We need a small indoor mobile robot with three powered conveyors stacked on its back, to carry laptops and trays between repair benches and storage stations. We're a start-up with pilot customers waiting, so the first ones have to be in their hands soon, then about 50 a year. We'll look after them on site ourselves. Two people with hand tools must be able to reach everything, rewire a sensor without opening the base, and swap the whole upper part when a customer wants another.

Each level carries 20 kg, all three at once. The smallest load is a laptop, 335 x 245 x 20 mm. Trays are up to 35 mm high, and the lowest level must also take 250 mm high cartons. The stations hand over at 435, 775 and 1055 mm above the floor, give or take 10, in both directions, and we want 0.35 m/s or more. Their ends reach 80 mm over the robot's nose. They have no motors: at every level we drive them through floating gears, module 3, 20 degrees, that run 220 to 250 mm either side of the middle line. Keep the robot within 800 long, 650 wide and 1250 high, and under 120 kg empty. Floors are dry, with 5 % ramps and 5 mm sills, and there are people everywhere. It should do at least 1.2 m/s, stop within 1 m, and be built towards ISO 3691-4. One padlock must lock off all powered motion. Use 48 V on board; it finds its own charger and runs 8 hours on a charge at an average of 150 W.

We can call on the usual machine-building trades: casting, moulding, machining, gear cutting, sheet metal, welding, extrusions, forming and printing of plastics, coating, circuit boards, and the catalogue houses for drives, sensors and controls.

## Design

**1. What the robot has to push, carry and stop**

I allow 105 kg for the robot, so it weighs 165 kg laden. On a 5 % ramp, speeding up at 0.5 m/s² with 2 % rolling drag, it needs 165 × (0.49 + 0.20 + 0.5) = 196 N. The lowest handover height sets the base: belt, half roller and half rail take 57 mm, which leaves a deck at 380 mm.

**2. Keeping the drive wheels on the floor over a sill**

Two driven wheels at mid-length let the robot turn on the spot. Fixed rigidly between four castors, they would hang when the castors stand on a sill. Sprung wheels would touch, but their grip would not rise with the load.

Instead, a rocker on each side carries the drive wheel and the front castor. It pivots 132 mm ahead of the axle and swings ±4°, so the wheel moves 132 × sin 4° = 9 mm. Two castors carry the rear.

The price is that the body can tip forward about the pivots. I estimate that the rear castors lift at 2.6 m/s² with centred loads, but at 1.55 with all loads at the front. From the drives' full 1.4 m/s, a stop in 0.84 m would take 1.4 m/s², which down the ramp amounts to 1.9. So the controller caps travel at the brief's 1.2 m/s and brakes at 1.0 m/s²: that also stops in 0.12 + 0.72 = 0.84 m, and down the ramp it amounts to 1.5. That is too near the estimated 1.55 to do without centring, so the controller also centres every load before travel. The gentler stop does not help when the power fails: the spring brakes, 0.64 N m each, then slow the laden robot through the reducers at 2 × 0.64 × 16 / (0.9 × 0.075 × 165) + 0.20 = 2.0 m/s². Loads left forward would then lift the rear castors, so a safety interlock, not in the model yet, must bar travel until all are centred.

**3. Wheel drives that fit back to back**

- A 200 W servo motor gives 0.64 N m. Through a 16:1 reducer at 90 % this is 9 N m, or 2 × 9 / 0.075 = 240 N at both tyres, against 196 N.
- At 178 rpm the 150 mm wheel runs at 1.4 m/s.
- The reducer's own bearings carry the wheel. The motors lie inboard, with 26 mm between their ends.
- The rocker is 10 mm steel. At a hard stop all the laden weight can come onto the two pivots, 810 N each. The front castor then takes 810 × 132 / 215 = 497 N; I allow 550 for the brake's own torque. With the castor turned inward, the rocker's foot, 32 × 10 mm, sees 550 × 64 / 533 = 66 N/mm².
- Half the laden weight on one 12 mm pivot presses its 27.8 mm bronze bush with 810 / (12 × 27.8) = 2.4 N/mm². The castor turned inward adds 6 × (550 × 64 − 260 × 29) / (12 × 27.8²) = 18 at its edges, against about 40 for bronze.
- A dowel and a diamond pin locate each clevis, so both wheels point the same way.

**4. Belts, because laptops have feet**

Carrying rollers would let a laptop's feet drop between them, and several would need driving. A flat belt 370 mm wide on a stainless slider bed supports any load. With friction of 0.35, 20 kg asks (69 + 10) × 0.026 = 2.1 N m. A bought 50 mm motor roller gives 2.4 N m at 160 rpm, or 0.44 m/s, and needs no motor beside the belt. Its shaft moves 5 mm each way to tension and track the belt.

**5. Driving stations that have no motor**

The belt turns the front roller, which carries a 15-tooth module 3 gear at each end, 220 to 252 mm from the middle line. Two 6002 bearings support it. The stub shafts are pressed in: 2.4 N m over an 18 mm long seat of 20 mm diameter asks only 240 / 1131 = 0.21 N/mm² of grip. Straight teeth give no thrust, so a collar holds each gear. The gears turn bare among people and need guards, which the model lacks.

**6. A rack that can change from one customer to the next**

A welded rack would be stiff but fixed. I use 20 × 60 aluminium profile: 400 mm rails and posts of 280 and 220 mm. The rack stands on four screwed brackets and has one trunk plug.

**7. The control box goes above the middle belt**

The box is 157 mm high with its lid. In the lower storey it would leave 283 − 157 = 126 mm, too little for a carton. Above the top belt it would block loads. Under the top conveyor it leaves 44 mm over the middle belt, 9 more than a tray.

Two ten-pole terminal strips outside the box let us rewire the receivers and rollers in the open. Leads run in trunking on rails and posts. The motor leads in the base have free bows for the rockers' swing.

**8. Seeing people, and stopping for them**

Two scanners at opposite corners would see all round, but the front one would need the room of a rocker's nose and its stop. One scanner in a front slot sees 260° at 228 mm height. A 3D camera above it watches for feet and forks below that plane. The rear stays blind, so reversing is limited to 0.3 m/s. That can still pin someone, so a second safety scanner must watch the rear and stop the wheels; its place and its field for docking have to be worked out.

The bumper face floats on two switching rubber edges. Beams 16 mm above each belt detect a 20 mm laptop.

A stop from 1.2 m/s at 1.0 m/s² after 0.1 s takes 0.12 + 0.72 = 0.84 m. Should the cap fail, the drives' 1.4 m/s would make it 0.14 + 0.98 = 1.12 m, so the safety controller cuts the drive power above 1.3 m/s, from where even the gentle stop takes 0.13 + 0.85 = 0.98 m. Two contactors in series cut the drive power, and either one closes the wheel brakes. Both coil circuits run through the padlocked isolator on the box.

**9. Skins and chassis for 50 a year**

An injection mould for a 680 mm shell is out of proportion at this volume. The upper shell is vacuum formed ABS; the skirt is one hot-bent ABS strip. Underneath, laser-cut steel plates locate each other by tabs and are welded: floor 6 mm, top frame 5 mm, webs 4 mm.

**Making**

- Chassis, rocker and castor pad: S235, laser-cut, welded, then coated or blackened. Rocker bores are finished in one set-up.
- Clevises, buffer seats and conveyor end plates: milled 6061. Wheel hubs: turned 6061.
- Control box and slider beds: 304 sheet, laser-cut and bent; the box is also welded.
- Gears: C45, hobbed and broached. Stubs and collars: turned 303.
- Shell: formed over a collapsing tool, since its walls lean only 1°.
- Slot liners, hatch and brow: sintered PA12, for undercuts and snaps without tooling.
- Bought: motors, reducers, castors, motor rollers, belts, bearings, battery, scanner, camera and controls.

**Assembly and service**

1. Weld and coat the chassis; fit rear castors, buffers and clevises.
2. Lift in each rocker with its drive and front castor, and pin it.
3. Fit scanner, camera, electronics and battery.
4. Raise the skirt, lower the shell, then fit liners, hatch and deck.
5. Build the conveyors flat and wire the box on the bench; stack them with their posts.
6. Screw the rack through the deck to the top frame, plug it in, tension the belts and test the stops.

Castors and drives come off from below. Three of the base's four fuses, the brake release and a hand-charging socket lie behind the rear hatch; the fuse for the rear contact strips is under the deck. The battery lifts out only after rack and deck are off.

**Check against the brief**

- Size: met, 698 × 556 × 1102 mm against 800 × 650 × 1250, over bumper, stop button, slot lips and sensor brackets.
- Mass under 120 kg: 105 kg estimated, about 109 with the larger battery; to be weighed.
- 20 kg on each level: to be tested. The roller gives 2.4 N m against 2.1 for the robot's own belt, and the drag of a station comes on top. Above 0.3 N m it needs a stronger roller; the buyer has still to state that drag.
- Handover: heights met at 437, 777 and 1057 mm. The belts end 68 mm and their end plates 65 mm behind the bumper's nose, within the stations' 80 mm, and the gears cover the stations' 220 to 250 mm. At the full 80 mm the stations would hit the end plates, so the stopping place at which the gears mesh has to be worked out.
- Load heights: met below, 283 mm for 250. In the middle, a 35 mm tray from a station 10 mm high clears the box by 821 − 785 − 35 = 1 mm, so the box must rise into the 22 mm above its lid.
- Conveyor speed: met for the robot's own belt, 0.44 m/s against 0.35, reversible.
- Travel speed: met, capped at 1.2 m/s; the drives could do 1.4.
- Stop within 1 m: 0.84 m by calculation; to be tested. Down the ramp the harder stop from 1.4 m/s would ask an estimated friction of 0.65, close to what polyurethane gives on a dry floor; the gentler one asks 0.65 × 1.5 / 1.9 = 0.51.
- Ramp: met on force. Sills: to be tested, taken at 0.3 m/s, because starting against one asks nearly as much grip.
- 8 hours: missed in daily use. The battery gives 48 × 25 / 150 = 8 h only until it is flat; going to the charger at 25 % would leave 6 h, so the robot goes at 10 %. That leaves 0.9 × 8 = 7.2 h, and 0.8 × 7.2 = 5.8 h once the battery is worn to 80 %, so a full shift needs a top-up. The battery must grow to 35 Ah, about 4 kg more: worn to 80 %, it then still gives 0.8 × 0.9 × 48 × 35 / 150 = 8.1 h. Its bay must grow too, and side frames, bulkhead and deck leave little room, so the fit has still to be shown.
- Finding its own charger: to be tested. Three contact strips at the rear meet the charger, but the robot backs onto it on its blind side.
- Padlock: met for wheels and belts. For work inside the base, the battery is unplugged as well.
- ISO 3691-4: missed as long as the rear is blind, the gears are bare and no interlock bars travel with loads off centre; the rest is to be assessed.
- Service by two people: met in reach, but changing a battery is slow. The rack comes off with four screws and one plug; whether two can lift it has to be worked out from its weight. Belt sensors are rewired at the control box; scanner, camera and safety edges miss this until their leads end outside the base.
- Cost: not costed.
- First robots soon: not shown; lead times have to be asked.

The model that follows still has the blind rear and the 25 Ah battery. Both hold up its release: the first for people's safety, the second because it changes the room inside the chassis. The gear guards and the load interlock are missing too and hold it up for people's safety as well; the raised box and the outside ends of the sensor leads have still to be drawn. The model is also still set to 1.4 m/s, a stop at 1.4 m/s² and charging at 25 %; the cap, the gentler stop, the cut at 1.3 m/s and the 10 % must be set first.

design.py (build123d, millimetres) builds the pieces and their assembly, and ends with product, the parts list, where each made piece names the folder of its shop programs. Part 1 of 4:

FILE: design.py
"""Autonomous mobile robot with three stacked belt conveyors. +x is forward, +y left, z up."""

import functools
import math

from build123d import *


# ---------------------------------------------------------------- sizes
CLEAR = {3: 3.4, 4: 4.5, 5: 5.5, 6: 6.6, 8: 9}  # clearance holes, ISO 273
SUNK = {3: 6.72}  # countersink, ISO 10642
PRESS, PLUG_PRESS = 0.05, 0.08  # interference of a shaft or bush, and of a plug in a tube
EDGE_BREAK = 0.3  # on cut edges that a hand meets

# Base, outside
BASE_L, BASE_W, DECK_Z, CLEARANCE = 680, 548, 380, 25
SIDE_R, CORNER_R, END_R = 3500, 132, 900
FLAT = 12  # a short straight between two rolled arcs
WALL, EDGE_R, RIM_W = 3, 6, 20
DRAFT = 1
SEAM_Z, DIP_Z, SEAM_R, SEAM_GAP = 246, 150, 45, 1
SEAM_X = (-218, -128, 95, 150)
SLOT_X, SLOT_Z, SLOT_H, SLOT_LIP = 44, 197, 63, 4
STRIP_H, STRIP_FROM, STRIP_TOP = 8, -278, 181
FACET_X, FACET_A, FACET_W, FLANK_A, FLANK_R = -309, 24, 270, 40, 25
BROW_W, BROW_H, BROW_BACK, BROW_R, BROW_LAP, BROW_NOTCH = 250, 6, 6.5, 10, (6, 2.5), (136, 3)  # the facet's raised upper edge
BROW_PLAY, BROW_RELIEF = 0.5, 4  # it seats on the skimmed rim; glue fills the play over the formed face
JOG_X, JOG_W, JOG_A = -293, 250, 19
RIM_SCREW_INSET, RIM_SCREW_X, RIM_SCREW_A = 14.5, 103, 50
STOP_AT, STOP_HOLE = (-100, -33), 22.3  # on the facet; IEC 60947-5-1 panel hole
KEYPAD_AT, KEYPAD, KEYPAD_HOLE, KEYPAD_FILM = (22, -33), (170, 44), 8, 0.1
HATCH_Z, HATCH_W, HATCH_H = 279, 140, 42
NOTCH_D, NOTCH_Y = 20, 63  # for a fingertip, at the hatch's far end
BUMPER_T, BUMPER_Y = 10, 260
BUMPER_FACE, EDGE_H, FOAM_W = 2, 15, 10  # its face floats on two safety edges, and foam shuts its ends
EDGE_LEAD_Y, EDGE_LEAD_HOLE, EDGE_LEAD_WAY = 78, 5, (290, 12)
JOINT_Y, JOINT_GAP = -80, 0.5  # where the skirt's ends meet, at the rear
SPLICE_W, SPLICE_TOP = 30, 240
CHARGE_Z, CHARGE_L, CHARGE_H, CHARGE_T, CHARGE_SCREW_Y = (89, 112, 135), 150, 10, 5, 55
SLEEVE_D, SLEEVE_L, SLEEVE_FLANGE, SLEEVE_HOLE = 6, WALL + 0.1, (10, 1.5), 6.3
BLOCK, BLOCK_HOLE, BLOCK_X, BLOCK_Y = (30, 26, 10), 17, 140, 115
DECK_T, DECK_GAP = 3, 0.7
DECK_SCREWS = [(x, y) for x in (-165, 170) for y in (-172, 172)]
PORT_AT, PORT_COVER, PORT_R = (134, -207), (68, 40), 14  # a flush cover in the deck, half under the near rail
PORT_PITCH, SOCKET_WAY = 48, 27  # under it the top frame has room for a second socket
CAMERA, CAMERA_X, CAMERA_Z, CAMERA_PITCH, CAMERA_WINDOW = (30, 80, 30), 333, 293, 50, (76, 22)  # over the scanner, for what lies under its plane

# Chassis
FLOOR_Z, FLOOR_T, FLOOR_INSET = 100, 6, 10
TOP_T, TOP_INSET = 5, 10
WEB_T, WEB_Y, WEB_L, BULKHEAD_X = 4, 144, 370, (-138, 97)
TAB_L, TAB_PLAY, WEB_TABS, BULKHEAD_TABS = 30, 0.3, (-160, 160), (-60, 60)
FLOOR_TOP, TOP_Z = FLOOR_Z + FLOOR_T, DECK_Z - DECK_T - TOP_T
STAY_GAP, STAY_TAB = 0.4, (-26, -16)  # from the skin's outer face
SHELL_STAY_X, SHELL_STAY, SHELL_STAY_Z = (-72, 25), (-30, -12), (163, 360)
STAY_FOOT, STAY_FOOT_TAB, SILL_INSET, SILL_L = (-21, -9), (-17, -12), 7, 200  # beside a wheel, floor and stays leave room to draw it off
SKIRT_STAY_Y, SKIRT_STAY_A, SKIRT_STAY_L, SKIRT_STAY_NOTCH, SKIRT_STAY_TOP = (56, 104), 66, 50, 24, SLOT_Z - 5
BEAM_H, BEAM_A, BEAM_INSET, BEAM_SCREW, BEAM_NOTCH, BUMPER_HOLE = 45, 70, WALL + 0.1, (78, 58), 10, 10  # rolled flat bar behind the lower safety edge
REAR_CASTOR, FRONT_CASTOR = (-225, 186), (245, 152)
CASTOR_D, CASTOR_TRAIL, CASTOR_PLATE, CASTOR_HOLES = 75, 30, (77, 67), (61.5, 51.5)
CASTOR_PAD, CASTOR_PAD_LAND, CASTOR_PAD_TAB, CASTOR_PAD_PLAY = (81, 71), 7, 20, (5, 3)
WELD_NUT, WELD_COLLAR = (14, 6.5), (10.5, 0.9)  # DIN 929 M8
BATTERY_X, BATTERY, PAN_T, PAN_H, PAN_SCREW_Y = -215, (130, 250, 200), 1.5, 15, 80
STRAP_X, STRAP_W, STRAP_T, STRAP_R, STRAP_Y, STRAP_SCREW_Y = REAR_CASTOR[0], 24, 3, 4, 130.5, 146
PAD, PAD_SQUEEZE, PAD_Y, BATTERY_SWITCH_Y = (30, STRAP_W, 6), 1.6, 100, 54
BATTERY_PLUG_X, BATTERY_PLUG, HANDLE_X, HANDLE = 45, (30, 44, 16), 12, (10, 110, 34)
PANEL_X, PANEL_T, PANEL_FOOT, PANEL_LEG, PANEL_HEAD, PANEL_H = -320, 3, 35, (-70, -6), 35, 48
PANEL_SCREW_X, PANEL_SCREW_Y = -298, (-58, -18)
CHARGE_SOCKET_Y, RELEASE_Y, PANEL_GROUP, PANEL_HOLE, PANEL_DEPTH = -48, -20, (21, 19, (13.5, 0)), 12.2, 24
TRAY_X, TRAY, TRAY_T, TRAY_LIFT, TRAY_POSTS = -14, (196, 256), 6, 40, (172, 230)
TRAY_TOP = FLOOR_TOP + TRAY_LIFT + TRAY_T
SERVO_AT, SERVO = (-58, -35), (86, 130, 35)
INTERFACE_AT, INTERFACE = (-55, 78), (80, 60)
SHELF_X, SHELF, SHELF_LIFT, SHELF_POSTS = -52, (56, 256), 80, (34, 240)
SHELF_TOP = TRAY_TOP + SHELF_LIFT + TRAY_T
BASE_DIN_X, DIN_L, DIN_SCREW = 38, 220, 90
PC_AT, PC = (157, -46), (90, 120, 45)
ROUTER_AT, ROUTER = (157, 72), (80, 70, 28)
EAR, EAR_T = 10, 2
SCANNER_X, SCANNER_Z, SCANNER_W, SCANNER_HOLES, SCANNER_HEAD = 250, 150, 80, (56, 26), 66
STAND_T, STAND_W, STAND_H, STAND_FOOT, STAND_SCREW, STAND_KEY_HOLE = 4, SCANNER_W, CAMERA_Z - CAMERA[2] / 2 - FLOOR_TOP, 45, (28, 28), 12
LINER_T, LINER_PLAY, LINER_SCREW_Y = 2, 0.6, 35

# Travel drive: on each side a rocking arm carries the drive wheel and the front castor
WHEEL_D, WHEEL_W, TRACK, RIM_D = 150, 40, 430, 126
AXLE_Z = WHEEL_D / 2
ARM_Y, ARM_T, ARM_W, ARM_RING, ARM_BOSS, ARM_SWING = 181, 10, 32, 46, 20, 4
ARM_MID = ARM_Y + ARM_T / 2
PIVOT_X, PIVOT_Z = 132, 70  # the body's forward tipping line
ELBOW_X, KNEE_X, NOSE_TOP = 160, 195, FLOOR_TOP + 10 + ARM_W
REDUCER_PILOT, REDUCER_PCD, REDUCER_BACK, REDUCER_FACE, WHEEL_RATIO = 64, 79, 53, 29, 16
OUTPUT_D, OUTPUT_PCD, DOWEL = 40, 31.5, (5, 10)  # ISO 9409-1-31.5 flange: seven M5 and a dowel, 45 degrees apart
DIAMOND_SHANK, DIAMOND_HEAD, DIAMOND_LAND, DIAMOND_A = 5.01, 4.96, 1, 30  # diamond pin: in a 5 H7 hole it takes up 0.08 of centre distance each way
PIN_SEAT = 4.97  # undersize reamer: an m6 pin sits 0.02 to 0.04 tight in the aluminium, and neither turns nor drops
HUB_WEB, HUB_HOLE, HUB_CHAMFER = (26, 36), 20, 0.5
MOTOR_PCD = 70  # 60 mm servo flange
PIVOT_D, BUSH_D, BUSH_L = 12, 20, 27.8
CLEVIS_L, CLEVIS_H, CLEVIS_GAP, CLEVIS_HOLES, CLEVIS_THREAD = 30, 44, 28, (18, 40), 12
CLEVIS_Y = (-CLEVIS_GAP / 2 - 12, CLEVIS_GAP / 2 + 16)  # the outer cheek takes the whole thread of the shoulder screw
BUFFER_X, BUFFER_D, BUFFER_H = (-92, 225), 20, 10
SEAT_W, SEAT_H, SEAT_PITCH = 34, 20, 18

# Rack; its x is measured from its own middle
RACK_X, RACK_W, TIERS = 5, 430, (410, 750, 1030)
CELL, RAIL_H, RAIL_L, POST_X = 20, 60, 400, 137
GROOVE, LIP, GROOVE_W, GROOVE_D, CORE_D, WEB = 6.2, 1.6, 11, 6.1, 4.2, 1.5  # series 20, slot 6
RAIL_Y, INNER_Y, OUTER_Y = (RACK_W - CELL) / 2, RACK_W / 2 - CELL, RACK_W / 2
POST_L = [b - a - RAIL_H for a, b in zip(TIERS, TIERS[1:])]
END_THREAD = 12
TIE_HOLE = 10  # passes a screw through the rail, whose head draws the groove's lips onto the post
BRACKET, BRACKET_T, BRACKET_SCREW, FOOT_X = 28, 3, 19, (-185, 103)
PLATE_L, PLATE_SEAT, PLATE_CBORE = 80, 62, 9.5
POCKET_X, POCKET, POCKET_R = 34.5, (51, 32, 12), 3.5
TAKEUP_X, TAKEUP_L, TAKEUP_W = 39, 38, 10
TAKEUP_SCREW, TAKEUP_Z, TAKEUP_SEAT, TAKEUP_CBORE = 25, 5, 68, 7.5  # M4, from the plate's nose, behind the belt's edge
TAKEUP_TRAVEL, EYE_D, EYE_T, EYE_PLAY, TAKEUP_LUG, TAKEUP_LUG_H = 6, 24, 2.5, 0.2, (7, 20), 9
MOTOR_ROLLER_X, GEAR_ROLLER_X = -232, RAIL_L / 2 + PLATE_L - RAIL_H / 2
ROLLER_D, TUBE_WALL, TUBE_SEAT, TUBE_SEAT_L, ROLLER_GAP, CAP_FLANGE, PLUG_END = 50, 2, 47, 24, 2, 2, 25
CROWN_D, CROWN_L = 49.4, 90  # the ends taper, so that the belt tracks both ways
TUBE_L = 2 * (INNER_Y - ROLLER_GAP - CAP_FLANGE)
BELT_W, BELT_T = 370, 2
MEMBER_X, KEY_HOLE = 180, 4.5
BED_T, BED_R, BED_W, BED_END, BED_SIDE, BED_SCREW_Y = 1.5, 3, 384, 35, 13, 120
BED_TOP = ROLLER_D / 2 - 0.1
SHAFT_D, SHAFT_FLATS, SHAFT_OUT, LEAD_BORE = 12, 9.9, 18.5, 6.5
GEAR_BEARING = (15, 32, 9)  # 6002
COLLAR_D, CAP_END, ROLLER_MOTOR_Z, ROLLER_MOTOR_D, ROLLER_RATIO, COUPLING = 16, 38, 62, 42, 25, (138, 159)
STUB_D, STUB_IN = 20, 22
MODULE, TEETH, SHIFT, GEAR_W, GEAR_OUT, SPACER_D = 3, 15, 0.3, 32, 25, 20
KEY, KEY_L, KEY_DEPTH, KEYWAY_TO = 5, 25, 3, 9.8  # DIN 6885
RETAINER_D, RETAINER_L = 25, 16
SENSOR_X, SENSOR, SENSOR_Z, SENSOR_PITCH = 200, (11, 20, 31), 8, 25.4
LENS_D, LENS_Z = 6, 5  # the beam runs 16 above the belt
ANGLE_T, ANGLE_FOOT, ANGLE_H, ANGLE_SCREW = 2.5, 21, 42, 14
DUCT, DUCT_WALL = (20, 15), 1
LONG_DUCT, LONG_DUCT_X, LONG_DUCT_Z, SHORT_DUCT = 280, -32, 19, 120
RISER_X, RISER_Z, RISER_L, RISER_CROSSINGS, RISER_WINDOW = 140, 445, 553, ((455, 510), (745, 790)), (910, 980)
TRUNK_AT, TRUNK_HOLE = (RACK_X - RISER_X, 229), 20.2  # GX20 socket
LEAD_ANGLES, LEAD_R, LEAD_STRAIGHT = (8, 24, -12), 14, 28

# Control box
BOX_X, BOX_Z, BOX_L, BOX_H, BOX_T = 8, 821, 550, 134, 1.2
BOX_W = 2 * INNER_Y
LID_TOP, LID_H, LID_W, LID_STANDOFF, LID_SCREW_X, LID_SCREW_Z = 157, 16, BOX_W - 1, 10, (-194, 227), 147
NECK_IN = BOX_W / 2 - (LID_W / 2 - BOX_T - LID_STANDOFF) - BOX_T / 2  # wall's face to the middle of the neck
LID_CORNER_GAP = 0.5
GASKET_T, GASKET_W, GASKET_SQUEEZE = 4, 10, 1.3  # it keeps the lid from rattling; the vented box is IP20
NECK_TOP = LID_TOP - BOX_T - GASKET_T + GASKET_SQUEEZE
VENT_AT, VENT_D, VENT_RINGS = (-204, 64), 4, ((0, 1), (10, 8), (20, 16), (29.5, 32), (39, 32), (48.5, 32))
FAN_PITCH = 82.5
BOX_SCREW_Z = (40, 110)
STRIP_X, STRIP_Z, STRIP_L, STRIP_HOLES, POLES, POLE_PITCH = -8, 76, 105, 96, 10, 8.6
GLAND_Z, GLAND_HOLE = 113, 20.2
FAR_GLAND_X = (-70, -20)
BOX_FUSES = [(180 + 22 * k, 85) for k in range(4)]  # in the far wall, changed from outside
EARTH_X, EARTH_Z = 249, (85, 116)
ISOLATOR_AT, ISOLATOR_HOLES, ISOLATOR_SHAFT = (-148, 85), 48, 12
CHASSIS_PLATE, CHASSIS_T, CHASSIS_LIFT, CHASSIS_POSTS = (380, 310), 6, 10, (356, 286)
PLATE_TOP = CHASSIS_LIFT + CHASSIS_T
DRIVERS_AT, DRIVER = [(x, -100) for x in (-90, -8, 74)], (70, 50)
BOX_DIN_AT, SUPPLY_AT, SUPPLY = (-8, -5), (0, 102), (92, 160, 38)
BOARD_T, BOARD_R, BOARD_LIFT, BOARD_EDGE, SOCKET_H, SOCKET_PITCH = 1.6, 2, 8, 4.5, 9, 3.5
DRIVER_SOCKETS = {"motor": (-14, -19), "supply": (-19, 19), "command": (14, 19)}
INTERFACE_SOCKETS = {"supply": (-24, -24), "bus": (20, -24), "keypad": (-34, 4), "lights": (-16, 24), "relay": (20, 24)}
STANDOFF_D = 7.1
LAPTOP_X, LAPTOP = 152, (335, 245, 20)


# ---------------------------------------------------------------- helpers
UP = (Align.CENTER, Align.CENTER, Align.MIN)
DOWN = (Align.CENTER, Align.CENTER, Align.MAX)
X, Y, Z = Vector(1, 0, 0), Vector(0, 1, 0), Vector(0, 0, 1)
SIDES = (-1, 1)


def sin(a):
    return math.sin(math.radians(a))


def cos(a):
    return math.cos(math.radians(a))


def tan(a):
    return math.tan(math.radians(a))


def aim(point, z, x=None):
    """A place at point whose own z, and x if given, run along these directions."""
    return Location(Plane(origin=point, x_dir=x, z_dir=z))


def grid(dx, dy, at=(0, 0)):
    return [(at[0] + i * dx / 2, at[1] + j * dy / 2) for i in SIDES for j in SIDES]


def circle(pcd, count, start=0):
    return [(pcd / 2 * cos(start + k * 360 / count), pcd / 2 * sin(start + k * 360 / count)) for k in range(count)]


def turned(*profile):
    """A body of revolution about z from (diameter, z) corners."""
    with BuildPart() as body:
        with BuildSketch(Plane.XZ):
            Polygon(*[(d / 2, z) for d, z in profile], align=None)
        revolve(axis=Axis.Z)
    return body.part


def folded(corners, t, r):
    """The section of bent sheet, from the corners of its middle line."""
    with BuildSketch() as section:
        with BuildLine():
            FilletPolyline(*corners, radius=r + t / 2)
        trace(line_width=t)
    return section.sketch


def spans(*boxes, r=0):
    """The union of rectangles (x0, x1, y0, y1), with rounded corners."""
    with BuildSketch() as area:
        for x0, x1, y0, y1 in boxes:
            with Locations(((x0 + x1) / 2, (y0 + y1) / 2)):
                Rectangle(abs(x1 - x0), abs(y1 - y0))
        if r:
            fillet(area.vertices(), r)
    return area.sketch


def holes(points, d):
    with BuildSketch() as circles:
        with Locations(*points):
            Circle(d / 2)
    return circles.sketch


def plate(sketch, t):
    with BuildPart() as part:
        extrude(sketch, amount=t, dir=Z)
    return part.part


def pan(length, width, t, r, end_h, side_h):
    """A sheet on z = 0 with four edges bent up, and open reliefs at its corners."""
    relief = r + t + RELIEF
    with BuildPart() as part:
        for plane, span, run, high in ((Plane.XZ, length, width, end_h), (Plane.YZ, width, length, side_h)):
            with BuildSketch(plane):
                add(folded([((t - span) / 2, high), ((t - span) / 2, t / 2), ((span - t) / 2, t / 2), ((span - t) / 2, high)], t, r))
            extrude(amount=run / 2 - relief, both=True)
    return part.part


RELIEF = 0.8  # from the end of one bend to the next bend's zone


# ---------------------------------------------------------------- base: skin
def corner_centre():
    a, b = (0, BASE_W / 2 - SIDE_R), (BASE_L / 2 - END_R, 0)
    ra, rb, d = math.hypot(SIDE_R - CORNER_R, FLAT), math.hypot(END_R - CORNER_R, FLAT), math.dist(a, b)
    turn = math.atan2(b[1] - a[1], b[0] - a[0]) - math.acos((ra * ra + d * d - rb * rb) / (2 * ra * d))
    return ra * math.cos(turn), a[1] + ra * math.sin(turn)


CORNER_X, CORNER_Y = corner_centre()
SIDE_A = math.degrees(math.atan2(CORNER_X, CORNER_Y + SIDE_R - BASE_W / 2) - math.atan2(FLAT, SIDE_R - CORNER_R))
END_A = math.degrees(math.atan2(CORNER_Y, CORNER_X + END_R - BASE_L / 2) - math.atan2(FLAT, END_R - CORNER_R))
FACET = Plane((FACET_X, 0, DECK_Z), -Y, (-cos(FACET_A), 0, sin(FACET_A)))
SLOT_MID = SLOT_Z + SLOT_H / 2


def on_corner(angle, inset=0):
    return CORNER_X + (CORNER_R - inset) * cos(angle), CORNER_Y + (CORNER_R - inset) * sin(angle)


def on_side(x, side, z, inset=0):
    """A place on a side wall, with z pointing out of it."""
    out = Vector(x / (SIDE_R - inset), side * math.sqrt(1 - (x / (SIDE_R - inset)) ** 2), 0)
    return aim(Vector(0, side * (BASE_W / 2 - SIDE_R), z) + out * (SIDE_R - inset), out, Z.cross(out))


def on_end(y, end, z, inset=0):
    out = Vector(end * math.sqrt(1 - (y / (END_R - inset)) ** 2), y / (END_R - inset), 0)
    return aim(Vector(end * (BASE_L / 2 - END_R), 0, z) + out * (END_R - inset), out, Z.cross(out))


def plan(inset=0.0):
    """The base seen from above: crowned sides and ends, blended by corner arcs."""
    side, end = Vector(on_corner(90 - SIDE_A, inset)), Vector(on_corner(END_A, inset))
    side_arc, end_arc = side + Vector(-cos(SIDE_A), sin(SIDE_A)) * FLAT, end + Vector(sin(END_A), -cos(END_A)) * FLAT
    half = [(p.X, p.Y) for p in (end_arc, end, side, side_arc)]
    half += [(-x, y) for x, y in half[::-1]]
    ring = half + [(-x, -y) for x, y in half]
    with BuildSketch() as outline:
        with BuildLine():
            for k, r in enumerate([CORNER_R, SIDE_R, CORNER_R, END_R] * 2):
                Line(ring[2 * k], ring[2 * k + 1])
                RadiusArc(ring[2 * k + 1], ring[(2 * k + 2) % 16], inset - r)
        make_face()
    return outline.sketch


def jogged(inset, x, width, angle):
    """The plan, stepped in at the rear where the control facet lies."""
    with BuildSketch() as outline:
        add(plan(inset))
        flare = width / 2 + 50 / tan(angle)
        Polygon((x, -width / 2), (x, width / 2), (x - 50, flare), (x - 50, -flare), align=None, mode=Mode.SUBTRACT)
    return outline.sketch


def deck_outline(gap=0):
    with BuildSketch() as outline:
        add(jogged(RIM_W + gap, JOG_X + gap, JOG_W, JOG_A))
        fillet([v for v in outline.vertices() if v.X < JOG_X + gap + 0.01 and abs(v.Y) < CORNER_Y + CORNER_R / 2], 12)
    return outline.sketch


def band(outer, inner, low, high):
    """An upright wall that follows the plan between two insets."""
    with BuildPart() as wall:
        with BuildSketch(Plane.XY.offset(low)):
            add(plan(outer))
            add(plan(inner), mode=Mode.SUBTRACT)
        extrude(amount=high - low)
    return wall.part


@functools.cache
def hood(inset, low, edge=EDGE_R):
    """The white shell as a solid; with an inset of one wall it is the room inside."""
    with BuildPart() as body:
        with BuildSketch(Plane.XY.offset(low)):
            add(plan(inset + (low - SLOT_Z) * tan(DRAFT)))
        extrude(amount=DECK_Z - inset - low, taper=DRAFT)
        with BuildSketch(Plane(FACET.origin - FACET.z_dir * inset + FACET.y_dir * 30, FACET.x_dir, -FACET.y_dir)) as scoop:
            half, flare = FACET_W / 2 + inset * tan(FLANK_A / 2), 60 / tan(FLANK_A)
            Polygon((-half, 0), (half, 0), (half + flare, 60), (-half - flare, 60), align=None)
            fillet(scoop.vertices().group_by(Axis.Y)[0], FLANK_R + inset)
        extrude(amount=160, mode=Mode.SUBTRACT)
        fillet([e for e in body.edges() if e.bounding_box().min.Z > HATCH_Z], edge - inset)
    return body.part


def below_seam(up=0):
    """Side view of all that lies under the skirt's upper edge, or under a line parallel to it."""
    with BuildSketch() as area:
        Polygon((-BASE_L, 0), (BASE_L, 0), (BASE_L, SLOT_Z), *zip(SEAM_X[::-1], (SLOT_Z, DIP_Z, DIP_Z, SEAM_Z)), (-BASE_L, SEAM_Z), align=None)
        fillet([v for v in area.vertices() if SEAM_X[0] - 1 < v.X < SEAM_X[2] + 1], SEAM_R)
        if up:
            offset(amount=up, kind=Kind.INTERSECTION)
    return area.sketch


def below_lights(gap=0):
    """Side view of a light strip and all that lies under it."""
    with BuildSketch() as area:
        add(below_seam(STRIP_H + gap))
        add(spans((STRIP_FROM - gap, 0, 0, DECK_Z), (0, BASE_L, 0, STRIP_TOP + gap)), mode=Mode.INTERSECT)
    return area.sketch


def slot_outline(inset=0):
    with BuildSketch() as area:
        with Locations((SLOT_X + BASE_L / 2, SLOT_MID)):
            SlotOverall(BASE_L - 2 * inset, SLOT_H - 2 * inset)
    return area.sketch


def across(sketch):
    """A side view drawn right through the base."""
    with BuildPart() as prism:
        with BuildSketch(Plane.XZ):
            add(sketch)
        extrude(amount=BASE_W, both=True)
    return prism.part


RIM_SCREWS = [
    *[tuple(on_side(x * RIM_SCREW_X, y, 0, RIM_SCREW_INSET).position)[:2] for x in SIDES for y in SIDES],
    *grid(*(2 * v for v in on_corner(90 - RIM_SCREW_A, RIM_SCREW_INSET))),
    (JOG_X - RIM_W + RIM_SCREW_INSET, 0),
    (BASE_L / 2 - RIM_SCREW_INSET, 0),
]


def make_shell():
    with BuildPart() as shell:
        add(hood(0, DIP_Z))
        add(hood(WALL, DIP_Z - 5), mode=Mode.SUBTRACT)
        for cut in (below_seam(SEAM_GAP), below_lights(SEAM_GAP), slot_outline()):
            add(across(cut), mode=Mode.SUBTRACT)
        with BuildSketch(Plane.XY.offset(DECK_Z)):
            add(deck_outline())
        extrude(amount=-WALL - 0.5, mode=Mode.SUBTRACT)
        with Locations(*[(x, y, DECK_Z) for x, y in RIM_SCREWS]):
            CounterSinkHole(CLEAR[3] / 2, SUNK[3] / 2, WALL + 0.5, 90)
        with BuildSketch(FACET):
            add(holes([STOP_AT], STOP_HOLE))
            add(holes([KEYPAD_AT], KEYPAD_HOLE))
        extrude(amount=-WALL - 0.5, mode=Mode.SUBTRACT)
        with BuildSketch(Plane.YZ.offset(-BASE_L / 2 - 1)):
            with Locations((0, HATCH_Z)):
                SlotOverall(HATCH_W, HATCH_H)
        extrude(amount=15, mode=Mode.SUBTRACT)
        with BuildSketch(Plane.YZ.offset(BASE_L / 2 + 1)):
            with Locations((0, CAMERA_Z)):
                SlotOverall(*CAMERA_WINDOW)
        extrude(amount=-15, mode=Mode.SUBTRACT)
    return shell.part


def make_facet_brow():  # too narrow to be formed, so it is bonded on and painted with the shell
    (lap, thick), (notch, sunk), top = BROW_LAP, BROW_NOTCH, DECK_Z + BROW_H
    back, low = FACET_X + BROW_BACK, DECK_Z - lap

    def on_facet(out, z):
        return FACET_X - out / cos(FACET_A) + (z - DECK_Z) * tan(FACET_A), z

    with BuildPart() as brow:
        with BuildSketch(Plane.XZ) as section:
            Polygon(on_facet(BROW_PLAY, low), on_facet(BROW_PLAY, DECK_Z), (back, DECK_Z), (back, top), on_facet(thick, top), on_facet(thick, low), align=None)
            fillet(section.vertices().sort_by_distance(on_facet(BROW_PLAY, DECK_Z)).first, BROW_RELIEF)
            fillet(section.vertices().group_by(Axis.Y)[-1], 2)
        extrude(amount=BROW_W, both=True)
        with BuildSketch(Plane.YZ):
            add(spans((-BROW_W / 2, BROW_W / 2, low - 2 * BROW_R, top), r=BROW_R))
            add(spans((-notch / 2, notch / 2, top - sunk, top + 2 * BROW_R), r=BROW_H), mode=Mode.SUBTRACT)
        extrude(amount=-BASE_L, mode=Mode.INTERSECT)
    return brow.part


CHARGE_SCREWS = [on_end(s * CHARGE_SCREW_Y, -1, z) for z in CHARGE_Z for s in SIDES]
EDGE_Z = (CLEARANCE, SLOT_Z - EDGE_H)
EDGE_LEADS = [on_end(EDGE_LEAD_Y, 1, z + EDGE_H / 2) for z in EDGE_Z]
BEAM_SCREWS = [on_end(s * BEAM_SCREW[0], 1, BEAM_SCREW[1]) for s in SIDES]


def make_skirt():
    with BuildPart() as skirt:
        add(band(0, WALL, CLEARANCE, DECK_Z))
        add(across(below_seam()), mode=Mode.INTERSECT)
        with Locations(on_end(JOINT_Y, -1, 0)):
            Box(JOINT_GAP, 2 * DECK_Z, 4 * WALL, mode=Mode.SUBTRACT)
        for places, d in ((CHARGE_SCREWS, SLEEVE_HOLE), (EDGE_LEADS, EDGE_LEAD_HOLE), (BEAM_SCREWS, CLEAR[4])):
            with Locations(*places):
                Cylinder(d / 2, 4 * WALL, mode=Mode.SUBTRACT)
    return skirt.part


def make_skirt_splice():  # bonded behind the joint
    return plate(spans((-SPLICE_W / 2, SPLICE_W / 2, CLEARANCE, SPLICE_TOP), r=2), WALL)


BUMPER_A = math.degrees(math.asin((BUMPER_Y - CORNER_Y) / (CORNER_R + BUMPER_T)))
EDGE_T = BUMPER_T - BUMPER_FACE


def round_the_front(outer, inner, low, high, angle=BUMPER_A):
    """A wall between two insets that runs round both front corners as far as that angle."""
    x, y = on_corner(angle, -4 * BUMPER_T)
    with BuildPart() as wall:
        add(band(outer, inner, low, high))
        with BuildSketch():
            Polygon((CORNER_X, -CORNER_Y), (x, -y), (BASE_L, -y), (BASE_L, y), (x, y), (CORNER_X, CORNER_Y), align=None)
        extrude(amount=DECK_Z, mode=Mode.INTERSECT)
    return wall.part


def make_bumper():
    with BuildPart() as bumper:
        add(round_the_front(-BUMPER_T, -EDGE_T, CLEARANCE, SLOT_Z))
        with Locations(*BEAM_SCREWS):  # the skirt's front screws pass through
            Cylinder(BUMPER_HOLE / 2, 4 * BUMPER_T, mode=Mode.SUBTRACT)
    return bumper.part


def make_safety_edge():  # a rubber profile round a contact strip, as it lies on the skirt
    return round_the_front(-EDGE_T, 0, 0, EDGE_H)


def make_bumper_foam():
    return plate(spans((-FOAM_W / 2, FOAM_W / 2, EDGE_Z[0] + EDGE_H, EDGE_Z[1])), EDGE_T)


STRIP_A = math.degrees(math.acos((-STRIP_FROM - CORNER_X) / CORNER_R))


def light_band(outer, inner):
    """The right-hand light strip's outline on a wall between two insets."""
    with BuildPart() as strip:
        add(band(outer, inner, DIP_Z - 5, SEAM_Z + 2 * STRIP_H))
        add(across(below_lights()), mode=Mode.INTERSECT)
        add(across(below_seam()), mode=Mode.SUBTRACT)
        with Locations(aim((STRIP_FROM, -on_corner(STRIP_A)[1], SEAM_Z), (-sin(STRIP_A), cos(STRIP_A), 0), Z)):  # its rear end is square to the wall
            Box(40, 40, 30, align=UP, mode=Mode.SUBTRACT)
        split(bisect_by=Plane.XZ, keep=Keep.TOP)
    return strip.part


def make_right_diffuser():
    return light_band(0, WALL)


def make_left_diffuser():
    with BuildPart() as strip:
        add(mirror(make_right_diffuser(), Plane.XZ, mode=Mode.PRIVATE))
    return strip.part


def make_light_tape(side):
    tape = light_band(WALL, WALL + 2)
    return tape if side < 0 else mirror(tape, Plane.XZ)


LINER_KNEE, LINER_FLAT = BASE_W / 2 - 14, STAND_W / 2 + 0.5


def make_slot_liner():
    """The left half of the black funnel round the scanner, about the scan plane; turned over it is the right half."""
    with BuildPart() as liner:
        for inset, mode in ((0, Mode.ADD), (LINER_T, Mode.SUBTRACT)):
            with BuildPart(mode=mode):
                with BuildSketch(Plane.XY.offset(-SLOT_H)):
                    mid = LINER_PLAY / 2 - inset
                    Polygon((SCANNER_X + inset, mid), (BASE_L, mid), (BASE_L, BASE_W), (SLOT_X, BASE_W), (SLOT_X, LINER_KNEE + 2 * inset), (SCANNER_X + inset, LINER_FLAT + inset / 3), align=None)
                    add(plan(-1 - inset), mode=Mode.INTERSECT)
                extrude(amount=2 * SLOT_H)
                add(across(Pos(0, -SLOT_MID) * slot_outline(LINER_PLAY + inset)), mode=Mode.INTERSECT)
        with BuildPart():  # a lip stands out along its lower edge and round its end
            add(band(-SLOT_LIP, 0, -SLOT_H, SLOT_H))
            with BuildSketch(Plane.XZ.offset(-LINER_PLAY / 2)):
                add(Pos(0, -SLOT_MID) * slot_outline(LINER_PLAY))
                add(Pos(0, -SLOT_MID) * slot_outline(LINER_PLAY + SLOT_LIP), mode=Mode.SUBTRACT)
                add(spans((SLOT_X + SLOT_H / 3, 2 * BASE_L, 0, SLOT_H)), mode=Mode.SUBTRACT)
            extrude(amount=-BASE_W, mode=Mode.INTERSECT)
        with Locations((SCANNER_X + SCANNER_W / 2, 0)):
            Cylinder(SCANNER_HEAD / 2 + 1, 2 * SLOT_H, mode=Mode.SUBTRACT)
        with Locations(aim((SCANNER_X, LINER_SCREW_Y, 0), X)):
            Cylinder(CLEAR[4] / 2, 4 * LINER_T, mode=Mode.SUBTRACT)
    return liner.part


def make_hatch():
    """Cover over the service panel and the battery's switch, held by four beads on sprung arms; x = 0 is the shell's outer face."""
    thick, lap, play = 1.5, 2, 0.3
    root, arm, arm_t, arm_x, bead, bead_l = 18, 22, 2.4, (1, 13), 0.8, 5
    edge, ramp = HATCH_H / 2 - play, 28
    foot, crest = WALL - play / tan(ramp), WALL + bead / tan(ramp)
    with BuildPart() as hatch:
        with Locations((END_R, 0)):
            Cylinder(END_R + thick, 2 * HATCH_H)
            Cylinder(END_R, 2 * HATCH_H, mode=Mode.SUBTRACT)
        with BuildSketch(Plane.YZ):
            SlotOverall(HATCH_W + 2 * lap, HATCH_H + 2 * lap)
        extrude(amount=20, both=True, mode=Mode.INTERSECT)
        for s in SIDES:
            with BuildSketch(Plane.XY.offset(s * (edge - arm_t / 2))):
                add(spans((-0.5, arm_x[1], -root / 2, root / 2), (*arm_x, -root / 2 - arm, root / 2 + arm), r=0.5))
            extrude(amount=arm_t / 2, both=True)
            for end in SIDES:  # a long ramp behind the wall holds on any thickness up to 4.3, and lets go at a pull
                with BuildSketch(Plane.XZ.offset(end * (root / 2 + arm - bead_l / 2))):
                    high = play + bead
                    Polygon((foot, s * edge), (crest, s * (edge + high)), (crest + 0.8, s * (edge + high)), (arm_x[1] - 1, s * edge), align=None)
                extrude(amount=bead_l / 2, both=True)
        ends = [Pos(1, s * (HATCH_W - HATCH_H) / 2) * Rot(90 - 90 * s + a, 0, 0) for s in SIDES for a in (-50, 50)]
        with Locations(*[end * Pos(0, edge - 0.3) for end in ends]):  # locating lugs
            Box(5, 1.6, 5, align=(Align.MIN, Align.MAX, Align.CENTER))
        with BuildSketch(Plane.YZ):
            with Locations((NOTCH_Y + NOTCH_D / 2, 0)):
                SlotCenterToCenter(NOTCH_D, NOTCH_D)
        extrude(amount=20, both=True, mode=Mode.SUBTRACT)
    return hatch.part


def make_charging_strip():
    with BuildPart() as strip:
        add(band(-CHARGE_T, 0, -CHARGE_H, CHARGE_H))
        with BuildSketch(Plane.YZ):
            SlotOverall(CHARGE_L, CHARGE_H)
        extrude(amount=-BASE_L, mode=Mode.INTERSECT)
        with Locations(*[on_end(s * CHARGE_SCREW_Y, -1, 0) * Pos(0, 0, CHARGE_T) for s in SIDES]):
            CounterSinkHole(CLEAR[3] / 2, SUNK[3] / 2, 2 * CHARGE_T, 90)
    return strip.part


SLEEVE_H = SLEEVE_L + SLEEVE_FLANGE[1]
SLEEVE_PROFILE = [(SLEEVE_D - 0.4, SLEEVE_H), (SLEEVE_D, SLEEVE_H - 0.2), (SLEEVE_D, SLEEVE_FLANGE[1]), (SLEEVE_FLANGE[0], SLEEVE_FLANGE[1]), (SLEEVE_FLANGE[0], 0)]


def make_contact_sleeve():  # longer than the skirt is thick, so that screw and nut clamp only strip, sleeve and lug
    return turned(*SLEEVE_PROFILE, (CLEAR[3], 0), (CLEAR[3], SLEEVE_H))


SKIRT_BLOCKS = [
    aim(wall.position, Z, wall.x_axis.direction)
    for wall in [on_side(x * BLOCK_X, y, FLOOR_Z - BLOCK[2], WALL + 0.1) for x in SIDES for y in SIDES] + [on_end(y * BLOCK_Y, -1, FLOOR_Z - BLOCK[2], WALL + 0.15) for y in SIDES]
]


def block_outline():
    with BuildSketch() as outline:
        Rectangle(*BLOCK[:2], align=(Align.CENTER, Align.MIN))
        fillet(outline.vertices().group_by(Axis.Y)[-1], 6)
    return outline.sketch


def make_skirt_block():
    with BuildPart() as block:
        extrude(block_outline(), amount=BLOCK[2], dir=Z)
        with Locations((0, BLOCK_HOLE)):
            Hole(CLEAR[5] / 2)
    return block.part


FOOT_HOLES = [(RACK_X + x, s * (OUTER_Y + BRACKET_SCREW)) for x in FOOT_X for s in SIDES]
PORT_SCREWS = [(PORT_AT[0] + s * PORT_PITCH / 2, PORT_AT[1]) for s in SIDES]


def port_outline(gap=0):
    with BuildSketch() as outline:
        with Locations(PORT_AT):
            RectangleRounded(*(size - 2 * gap for size in PORT_COVER), PORT_R - gap)
    return outline.sketch


def make_port_cover():
    with BuildPart() as cover:
        extrude(port_outline(DECK_GAP), amount=DECK_T, dir=Z)
        with Locations(*[(x, y, DECK_T) for x, y in PORT_SCREWS]):
            CounterSinkHole(CLEAR[3] / 2, SUNK[3] / 2, DECK_T, 90)
    return cover.part


def make_deck():
    with BuildPart() as deck:
        with BuildSketch():
            add(deck_outline(DECK_GAP))
            add(holes(FOOT_HOLES, CLEAR[5]), mode=Mode.SUBTRACT)
            add(holes([TRUNK_AT], TRUNK_HOLE), mode=Mode.SUBTRACT)
            add(port_outline(), mode=Mode.SUBTRACT)
        extrude(amount=DECK_T)
        with Locations(*[(x, y, DECK_T) for x, y in DECK_SCREWS]):
            CounterSinkHole(CLEAR[3] / 2, SUNK[3] / 2, DECK_T, 90)
    return deck.part


# ---------------------------------------------------------------- base: chassis
def ears(size, at=(0, 0), turn=False):
    """The four screws in the ears of a bought case."""
    pitch = (size[0] - 20, size[1] + EAR)
    return grid(*(pitch[::-1] if turn else pitch), at)


def board_holes(size, at=(0, 0)):
    return grid(size[0] - 2 * BOARD_EDGE, size[1] - 2 * BOARD_EDGE, at)


SHELL_STAYS = [on_side(x, s, 0) for x in SHELL_STAY_X for s in SIDES]
SKIRT_STAYS = [on_end(s * y, 1, 0) for y in SKIRT_STAY_Y for s in SIDES] + [Pos(CORNER_X, s * CORNER_Y) * Rot(0, 0, s * SKIRT_STAY_A) * aim((CORNER_R, 0, 0), X) for s in SIDES]


def tab_slots(*stays):
    """Slots for the side frames and bulkheads, and for stays, given as (places, span from the skin)."""
    with BuildSketch() as slots:
        with Locations(*[(x, s * WEB_Y) for x in WEB_TABS for s in SIDES]):
            Rectangle(TAB_L + TAB_PLAY, WEB_T + TAB_PLAY)
        with Locations(*[(x, y) for x in BULKHEAD_X for y in BULKHEAD_TABS]):
            Rectangle(WEB_T + TAB_PLAY, TAB_L + TAB_PLAY)
        for walls, span in stays:
            with Locations(*[aim(wall.position, Z, wall.z_axis.direction) * Pos(sum(span) / 2, 0) for wall in walls]):
                Rectangle(span[1] - span[0] + TAB_PLAY, WEB_T + TAB_PLAY)
    return slots.sketch


def castor_at(end, s):
    x, y = FRONT_CASTOR if end > 0 else REAR_CASTOR
    return x, s * y


def castor_screws(end, s):
    return grid(*CASTOR_HOLES, castor_at(end, s))


PAD_ARM = ARM_MID - FRONT_CASTOR[1]  # the castor stands inboard of the arm and the wheel outboard, so that they balance on the bush
PAD_SPAN = (-CASTOR_PAD[1] / 2, PAD_ARM + ARM_T / 2 + CASTOR_PAD_LAND)
PAD_WAY_X = [FRONT_CASTOR[0] + s * (CASTOR_PAD[0] / 2 + CASTOR_PAD_PLAY[0]) for s in SIDES]
PAD_WAY_Y = [FRONT_CASTOR[1] + y + s * CASTOR_PAD_PLAY[1] for y, s in zip(PAD_SPAN, SIDES)]
WELL_Y = ARM_Y + REDUCER_FACE + WHEEL_W + 2  # the whole wheel passes down outside the reducer's flange
CLEVIS_PINS = [(0, s * CLEVIS_HOLES[1] / 2) for s in SIDES]
CLEVIS_DOWELS = {s: [(PIVOT_X + x, s * ARM_MID + y) for x, y in CLEVIS_PINS] for s in SIDES}
CLEVIS_SCREWS = {s: grid(*CLEVIS_HOLES, (PIVOT_X, s * ARM_MID)) for s in SIDES}
BLOCK_SCREWS = [tuple((b * Pos(0, BLOCK_HOLE)).position)[:2] for b in SKIRT_BLOCKS]
PAN_SCREWS = [(BATTERY_X, s * PAN_SCREW_Y) for s in SIDES]
STRAP_SCREWS = [(STRAP_X, s * STRAP_SCREW_Y) for s in SIDES]
STAND_SCREWS = [(SCANNER_X + STAND_SCREW[0], s * STAND_SCREW[1]) for s in SIDES]
PANEL_SCREWS = [(PANEL_SCREW_X, y) for y in PANEL_SCREW_Y]
TRAY_SCREWS = grid(*TRAY_POSTS, (TRAY_X, 0))
FLOOR_TAPS = {
    6: [(BUFFER_X[0], s * ARM_MID) for s in SIDES],
    5: BLOCK_SCREWS + PAN_SCREWS + STRAP_SCREWS + STAND_SCREWS,
    4: TRAY_SCREWS + ears(PC, PC_AT) + ears(ROUTER, ROUTER_AT),
}
TOP_TAPS = {5: FOOT_HOLES, 3: RIM_SCREWS + DECK_SCREWS + PORT_SCREWS}


def floor_outline():
    well, arm = WHEEL_D / 2 + 3, ARM_T / 2 + 3
    with BuildSketch() as floor:
        add(plan(SILL_INSET))
        Rectangle(SILL_L, BASE_W, mode=Mode.INTERSECT)
        add(plan(FLOOR_INSET))
        add(spans((-ARM_RING - 9, ARM_RING + 9, -ARM_MID, ARM_MID), *[(-well, well, s * ARM_MID, s * WELL_Y) for s in SIDES], r=6), mode=Mode.SUBTRACT)
        for s in SIDES:  # the arm's nose rises through the floor to its castor
            add(spans(
                (PIVOT_X + CLEVIS_L / 2 + 3, FRONT_CASTOR[0], s * (ARM_MID - arm), s * (ARM_MID + arm)),
                (*PAD_WAY_X, *(s * y for y in PAD_WAY_Y)), r=3), mode=Mode.SUBTRACT)
            add(holes(castor_screws(-1, s), WELD_COLLAR[0]), mode=Mode.SUBTRACT)
            add(holes(CLEVIS_SCREWS[s], CLEAR[5]), mode=Mode.SUBTRACT)
        with Locations((-BASE_L / 2, 0)):  # way for the charging leads
            RectangleRounded(BASE_L + 2 * PANEL_X, 2 * CHARGE_SCREW_Y + 24, 8, mode=Mode.SUBTRACT)
        add(holes([(EDGE_LEAD_WAY[0], EDGE_LEAD_Y)], EDGE_LEAD_WAY[1]), mode=Mode.SUBTRACT)
        add(holes(PANEL_SCREWS, CLEAR[4]), mode=Mode.SUBTRACT)
        add(tab_slots((SHELL_STAYS, STAY_FOOT_TAB), (SKIRT_STAYS, (-SKIRT_STAY_NOTCH, 0))), mode=Mode.SUBTRACT)
    return floor.sketch


def top_outline():
    inner = WEB_Y - 10
    with BuildSketch() as top:
        add(jogged(TOP_INSET, FACET_X + 5, FACET_W, FLANK_A))
        add(spans((BATTERY_X - 70, BULKHEAD_X[0] - 9, -inner, inner), (STRAP_X - 32, STRAP_X + 32, -inner - 45, inner + 45), r=4), mode=Mode.SUBTRACT)
        add(spans((BULKHEAD_X[0] + 12, BULKHEAD_X[1] - 9, -inner, inner), r=4), mode=Mode.SUBTRACT)
        add(spans((BULKHEAD_X[1] + 9, BASE_L / 2 - 42, -inner, inner), (WEB_L / 2 + 15, WEB_L / 2 + 80, -inner - 45, inner + 45), r=8), mode=Mode.SUBTRACT)
        for s in SIDES:
            add(spans((-110, 110, s * (WEB_Y + 14), s * (INNER_Y - 3)), r=8), mode=Mode.SUBTRACT)
        add(holes([TRUNK_AT, PORT_AT], SOCKET_WAY), mode=Mode.SUBTRACT)  # clears the socket's flange
        add(tab_slots((SHELL_STAYS, STAY_TAB)), mode=Mode.SUBTRACT)
    return top.sketch


def tapped(outline, taps, t):
    """A plate with threads right through."""
    with BuildPart() as part:
        with BuildSketch():
            add(outline)
            for d, points in taps.items():
                add(holes(points, d), mode=Mode.SUBTRACT)
        extrude(amount=t)
    return part.part


def make_floor_plate():
    with BuildPart() as floor:
        add(tapped(floor_outline(), FLOOR_TAPS, FLOOR_T))
        with Locations(*CLEVIS_DOWELS[-1], *CLEVIS_DOWELS[1]):  # reamed in one jig, so that both wheels point the same way
            Hole(DOWEL[0] / 2)
    return floor.part


def make_top_frame():
    return tapped(top_outline(), TOP_TAPS, TOP_T)


TAIL_FALL, NOSE_RISE = ((abs(x - PIVOT_X) + BUFFER_D / 2) * sin(ARM_SWING) for x in BUFFER_X)  # the arm meets a buffer at each end of its swing
TAIL_TOP = round(PIVOT_Z + (FLOOR_Z - BUFFER_H - PIVOT_Z) * cos(ARM_SWING) - TAIL_FALL, 1)
SEAT_Z = round(PIVOT_Z + (NOSE_TOP - PIVOT_Z + NOSE_RISE) / cos(ARM_SWING) + BUFFER_H, 1)
SEAT_SCREWS = [(BUFFER_X[1] + s * SEAT_PITCH / 2, SEAT_Z + SEAT_H / 2) for s in SIDES]


def web(length, tabs):
    """An upright plate between floor and top frame, with tabs into both."""
    return spans((-length / 2, length / 2, FLOOR_TOP, TOP_Z), *[(x - TAB_L / 2, x + TAB_L / 2, FLOOR_Z + 1, TOP_Z + TOP_T - 1) for x in tabs])


def make_side_frame():
    with BuildSketch() as side:
        add(web(WEB_L, WEB_TABS))
        add(spans((0, BUFFER_X[1] + SEAT_W / 2 + 3, FLOOR_TOP, SLOT_Z - 5)))  # its toe carries the buffer's seat
        add(spans((PAD_WAY_X[0] - 4, WEB_L, 0, FLOOR_TOP + 14), r=6), mode=Mode.SUBTRACT)  # and clears the castor's pad
        add(spans((-ARM_RING - 9, ARM_RING + 9, 0, FLOOR_TOP + 22), (BULKHEAD_X[1] + 27, WEB_L, SLOT_Z - 5, SLOT_Z + SLOT_H + 5), r=10), mode=Mode.SUBTRACT)
        add(spans((BULKHEAD_X[0] + 30, BULKHEAD_X[1] - 30, TRAY_TOP + 15, TOP_Z - 35), r=20), mode=Mode.SUBTRACT)
        add(holes(SEAT_SCREWS, CLEAR[6]), mode=Mode.SUBTRACT)
    return plate(side.sketch, WEB_T)


def make_bulkhead():
    with BuildSketch() as wall:
        add(web(2 * WEB_Y - WEB_T - TAB_PLAY, BULKHEAD_TABS))
        add(spans((28 - WEB_Y, WEB_Y - 28, FLOOR_TOP + 35, TOP_Z - 22), r=20), mode=Mode.SUBTRACT)
    return plate(wall.sketch, WEB_T)

def make_shell_stay():
    """A post from floor to top frame, whose nose backs the shell's side; x = 0 is the skin's outer face."""
    (back, front), (heel, toe), (low, high) = SHELL_STAY, STAY_FOOT, SHELL_STAY_Z
    nose = [(-WALL - STAY_GAP - (z - SLOT_Z) * tan(DRAFT), z) for z in SHELL_STAY_Z]
    with BuildSketch() as stay:
        Polygon((heel, FLOOR_TOP), (toe, FLOOR_TOP), (toe, low - 8), *nose, (front, high + 8), (front, TOP_Z), (back, TOP_Z), (back, low + 15), (heel, low), align=None)
        add(spans((*STAY_FOOT_TAB, FLOOR_Z + 1, FLOOR_TOP), (*STAY_TAB, TOP_Z, TOP_Z + TOP_T - 1)))
    return plate(stay.sketch, WEB_T)


BEAM_TOP = CLEARANCE + BEAM_H


def make_skirt_stay():
    """A gusset that is halved onto the floor's edge: above, it backs the skirt; below, it carries the bumper beam."""
    nose, heel, seat = -WALL - STAY_GAP, -SKIRT_STAY_L, -BEAM_INSET - WEB_T - TAB_PLAY / 2
    with BuildSketch() as stay:
        Polygon(
            (heel, FLOOR_Z - 10), (seat - 10, CLEARANCE), (seat, CLEARANCE), (seat, BEAM_TOP), (nose, BEAM_TOP),
            (nose, SKIRT_STAY_TOP), (nose - 10, SKIRT_STAY_TOP), (heel, FLOOR_TOP + 10), align=None)
        add(spans((heel, -SKIRT_STAY_NOTCH, FLOOR_Z - TAB_PLAY, FLOOR_TOP)), mode=Mode.SUBTRACT)
    return plate(stay.sketch, WEB_T)


def make_bumper_beam():
    with BuildPart() as beam:
        add(round_the_front(BEAM_INSET, BEAM_INSET + WEB_T, CLEARANCE, BEAM_TOP, BEAM_A))
        with Locations(*BEAM_SCREWS):
            Cylinder(2, 6 * WEB_T, mode=Mode.SUBTRACT)
        with BuildSketch(Plane(EDGE_LEADS[0])):  # open below, for the safety edge's lead as the skirt comes up
            with Locations((0, -EDGE_H / 2)):
                SlotCenterToCenter(EDGE_H, BEAM_NOTCH, rotation=90)
        extrude(amount=-3 * WEB_T, mode=Mode.SUBTRACT)
    return beam.part


PANEL_TOP = HATCH_Z - FLOOR_TOP + PANEL_H / 2
PANEL_LINE = [(PANEL_T / 2, PANEL_TOP), (PANEL_T / 2, PANEL_T / 2), (PANEL_FOOT, PANEL_T / 2)]
*PANEL_FUSES, SERVICE_PORT = grid(*PANEL_GROUP)
PANEL_HOLES = [([(CHARGE_SOCKET_Y, 0)], TRUNK_HOLE), ([(RELEASE_Y, 0), *PANEL_FUSES, SERVICE_PORT], PANEL_HOLE)]  # from the middle of the hatch


def make_service_panel():
    """It stands behind the hatch; x = 0 is its face."""
    with BuildPart() as panel:
        with BuildSketch(Plane.XZ.offset(-PANEL_LEG[1])):
            add(folded(PANEL_LINE, PANEL_T, PANEL_T))
        extrude(amount=PANEL_LEG[1] - PANEL_LEG[0])
        head = Plane((0, 0, HATCH_Z - FLOOR_TOP), Y, X)
        with BuildSketch(head):
            add(spans((PANEL_LEG[0], PANEL_HEAD, -PANEL_H / 2, PANEL_H / 2)))
        extrude(amount=PANEL_T)
        with BuildSketch(head):
            for points, d in PANEL_HOLES:
                add(holes(points, d))
        extrude(amount=PANEL_T, mode=Mode.SUBTRACT)
        with Locations(*[(x - PANEL_X, y, PANEL_T) for x, y in PANEL_SCREWS]):
            Hole(2, PANEL_T)
    return panel.part


PAN = (BATTERY[0] + 2 * PAN_T + 2, BATTERY[1] + 2 * PAN_T + 2)


def make_battery_pan():
    with BuildPart() as part:
        add(pan(*PAN, PAN_T, PAN_T, PAN_H, PAN_H))
        with Locations(*[(0, s * PAN_SCREW_Y) for s in SIDES]):
            Cylinder(CLEAR[5] / 2, 4 * PAN_T, mode=Mode.SUBTRACT)
    return part.part


STRAP_TOP = PAN_T + BATTERY[2] + PAD[2] - PAD_SQUEEZE + STRAP_T / 2
STRAP_LINE = [(-STRAP_SCREW_Y - 10, STRAP_T / 2), (-STRAP_Y, STRAP_T / 2), (-STRAP_Y, STRAP_TOP), (STRAP_Y, STRAP_TOP), (STRAP_Y, STRAP_T / 2), (STRAP_SCREW_Y + 10, STRAP_T / 2)]


def make_battery_strap():
    with BuildPart() as strap:
        with BuildSketch(Plane.XZ):
            add(folded(STRAP_LINE, STRAP_T, STRAP_R))
        extrude(amount=STRAP_W / 2, both=True)
        with Locations(*[(s * STRAP_SCREW_Y, 0) for s in SIDES]):
            Cylinder(CLEAR[5] / 2, 4 * STRAP_T, mode=Mode.SUBTRACT)
    return strap.part


def make_strap_pad():
    with BuildSketch() as pad:
        RectangleRounded(*PAD[:2], 2)
    return plate(pad.sketch, PAD[2])


BASE_DIN_SCREWS = [(BASE_DIN_X, s * DIN_SCREW) for s in SIDES]
SHELF_SCREWS = grid(*SHELF_POSTS, (SHELF_X, 0))
SHELF_TAPS = {4: [(SHELF_X, s * DIN_SCREW) for s in SIDES]}
TRAY_TAPS = {4: ears(SERVO, SERVO_AT) + BASE_DIN_SCREWS + SHELF_SCREWS, 3: board_holes(INTERFACE, INTERFACE_AT)}


def tray_outline():
    with BuildSketch() as tray:
        with Locations((TRAY_X, 0)):
            RectangleRounded(*TRAY, 6)
        add(holes(TRAY_SCREWS, CLEAR[4]), mode=Mode.SUBTRACT)
    return tray.sketch


def make_electronics_tray():
    return tapped(tray_outline(), TRAY_TAPS, TRAY_T)


def shelf_outline():
    with BuildSketch() as shelf:
        with Locations((SHELF_X, 0)):
            RectangleRounded(*SHELF, 6)
        add(holes(SHELF_SCREWS, CLEAR[4]), mode=Mode.SUBTRACT)
    return shelf.sketch


def make_terminal_shelf():
    return tapped(shelf_outline(), SHELF_TAPS, TRAY_T)


STAND_LINE = [(STAND_FOOT, STAND_T / 2), (-STAND_T / 2, STAND_T / 2), (-STAND_T / 2, STAND_H - STAND_T / 2), (CAMERA_X - SCANNER_X, STAND_H - STAND_T / 2)]
CAMERA_SCREWS = [(CAMERA_X - CAMERA[0] / 2 - SCANNER_X, s * CAMERA_PITCH / 2) for s in SIDES]
SCANNER_SCREWS = grid(*SCANNER_HOLES, (0, SCANNER_Z - FLOOR_TOP + 22))
LINER_SCREWS = [(s * LINER_SCREW_Y, SLOT_MID - FLOOR_TOP) for s in SIDES]


def make_scanner_stand():
    with BuildPart() as stand:
        with BuildSketch(Plane.XZ):
            add(folded(STAND_LINE, STAND_T, STAND_T))
        extrude(amount=STAND_W / 2, both=True)
        with Locations(*[(STAND_SCREW[0], s * STAND_SCREW[1]) for s in SIDES]):
            Cylinder(CLEAR[5] / 2, 4 * STAND_T, mode=Mode.SUBTRACT)
        with BuildSketch(Plane.XY.offset(STAND_H)):  # the camera's shelf, with ways for the driver to the foot's screws
            add(holes(CAMERA_SCREWS, CLEAR[4]))
            add(holes([(STAND_SCREW[0], s * STAND_SCREW[1]) for s in SIDES], STAND_KEY_HOLE))
        extrude(amount=-STAND_T, mode=Mode.SUBTRACT)
        with BuildSketch(Plane.YZ):
            add(holes(SCANNER_SCREWS, CLEAR[4]))
            add(holes(LINER_SCREWS, 4))
        extrude(amount=-STAND_T, mode=Mode.SUBTRACT)
    return stand.part


def make_board(size):
    with BuildSketch() as board:
        RectangleRounded(*size, BOARD_R)
        add(holes(board_holes(size), 3.2), mode=Mode.SUBTRACT)
    return plate(board.sketch, BOARD_T)


def make_interface_board():
    return make_board(INTERFACE)


def make_roller_driver():
    return make_board(DRIVER)


# ---------------------------------------------------------------- travel drive
REDUCER_SCREWS = circle(REDUCER_PCD, 8, 22.5)


ARM_PIVOT, ARM_ELBOW, ARM_KNEE = (PIVOT_X, PIVOT_Z - AXLE_Z), (ELBOW_X, PIVOT_Z - AXLE_Z), (KNEE_X, NOSE_TOP - ARM_W / 2 - AXLE_Z)  # from the wheel's axis


def arm_outline():
    """A tail for the rear stop, a ring for the reducer, and a cranked nose from the pivot up, over a weld nut and down to a tab in the castor's pad."""
    toe, half, pad = FRONT_CASTOR[0], ARM_W / 2, FLOOR_TOP - AXLE_Z
    corners = [(0, 0), ARM_PIVOT, ARM_ELBOW, ARM_KNEE, (toe, ARM_KNEE[1])]
    with BuildSketch() as arm:
        Circle(ARM_RING)
        add(holes([ARM_PIVOT], 2 * ARM_BOSS))
        for a, b in zip(corners, corners[1:]):
            with Locations(Location(((a[0] + b[0]) / 2, (a[1] + b[1]) / 2), math.degrees(math.atan2(b[1] - a[1], b[0] - a[0])))):
                SlotCenterToCenter(math.dist(a, b), ARM_W)
        add(spans((BUFFER_X[0] - BUFFER_D / 2 - 6, 0, TAIL_TOP - AXLE_Z - 22, TAIL_TOP - AXLE_Z), r=3))
        add(spans((toe - half, toe + half, pad, ARM_KNEE[1]), (toe - CASTOR_PAD_TAB / 2, toe + CASTOR_PAD_TAB / 2, pad - FLOOR_T + 1, pad)))
        fillet([v for v in arm.vertices() if abs(math.hypot(v.X, v.Y) - ARM_RING) < 0.01], 8)
        inside = [(ELBOW_X - half / 2, ARM_ELBOW[1] + half), (KNEE_X + half / 2, ARM_KNEE[1] - half), (toe - half, ARM_KNEE[1] - half)]
        fillet([arm.vertices().sort_by_distance(corner).first for corner in inside], 6)
    return arm.sketch


def make_drive_arm():
    with BuildPart() as arm:
        add(tapped(arm_outline(), {4: REDUCER_SCREWS}, ARM_T))
        Hole(REDUCER_PILOT / 2)
        with Locations(ARM_PIVOT):
            Hole(BUSH_D / 2)
        chamfer([e for e in arm.edges().filter_by(GeomType.CIRCLE).group_by(Axis.Z)[-1] if round(2 * e.radius, 2) in (REDUCER_PILOT, BUSH_D)], 0.4)
    return arm.part


def make_castor_pad():
    with BuildSketch() as pad:
        add(spans((-CASTOR_PAD[0] / 2, CASTOR_PAD[0] / 2, *PAD_SPAN), r=8))
        with Locations((0, PAD_ARM)):
            Rectangle(CASTOR_PAD_TAB + TAB_PLAY, ARM_T + TAB_PLAY, mode=Mode.SUBTRACT)
        add(holes(grid(*CASTOR_HOLES), WELD_COLLAR[0]), mode=Mode.SUBTRACT)
    return plate(pad.sketch, FLOOR_T)
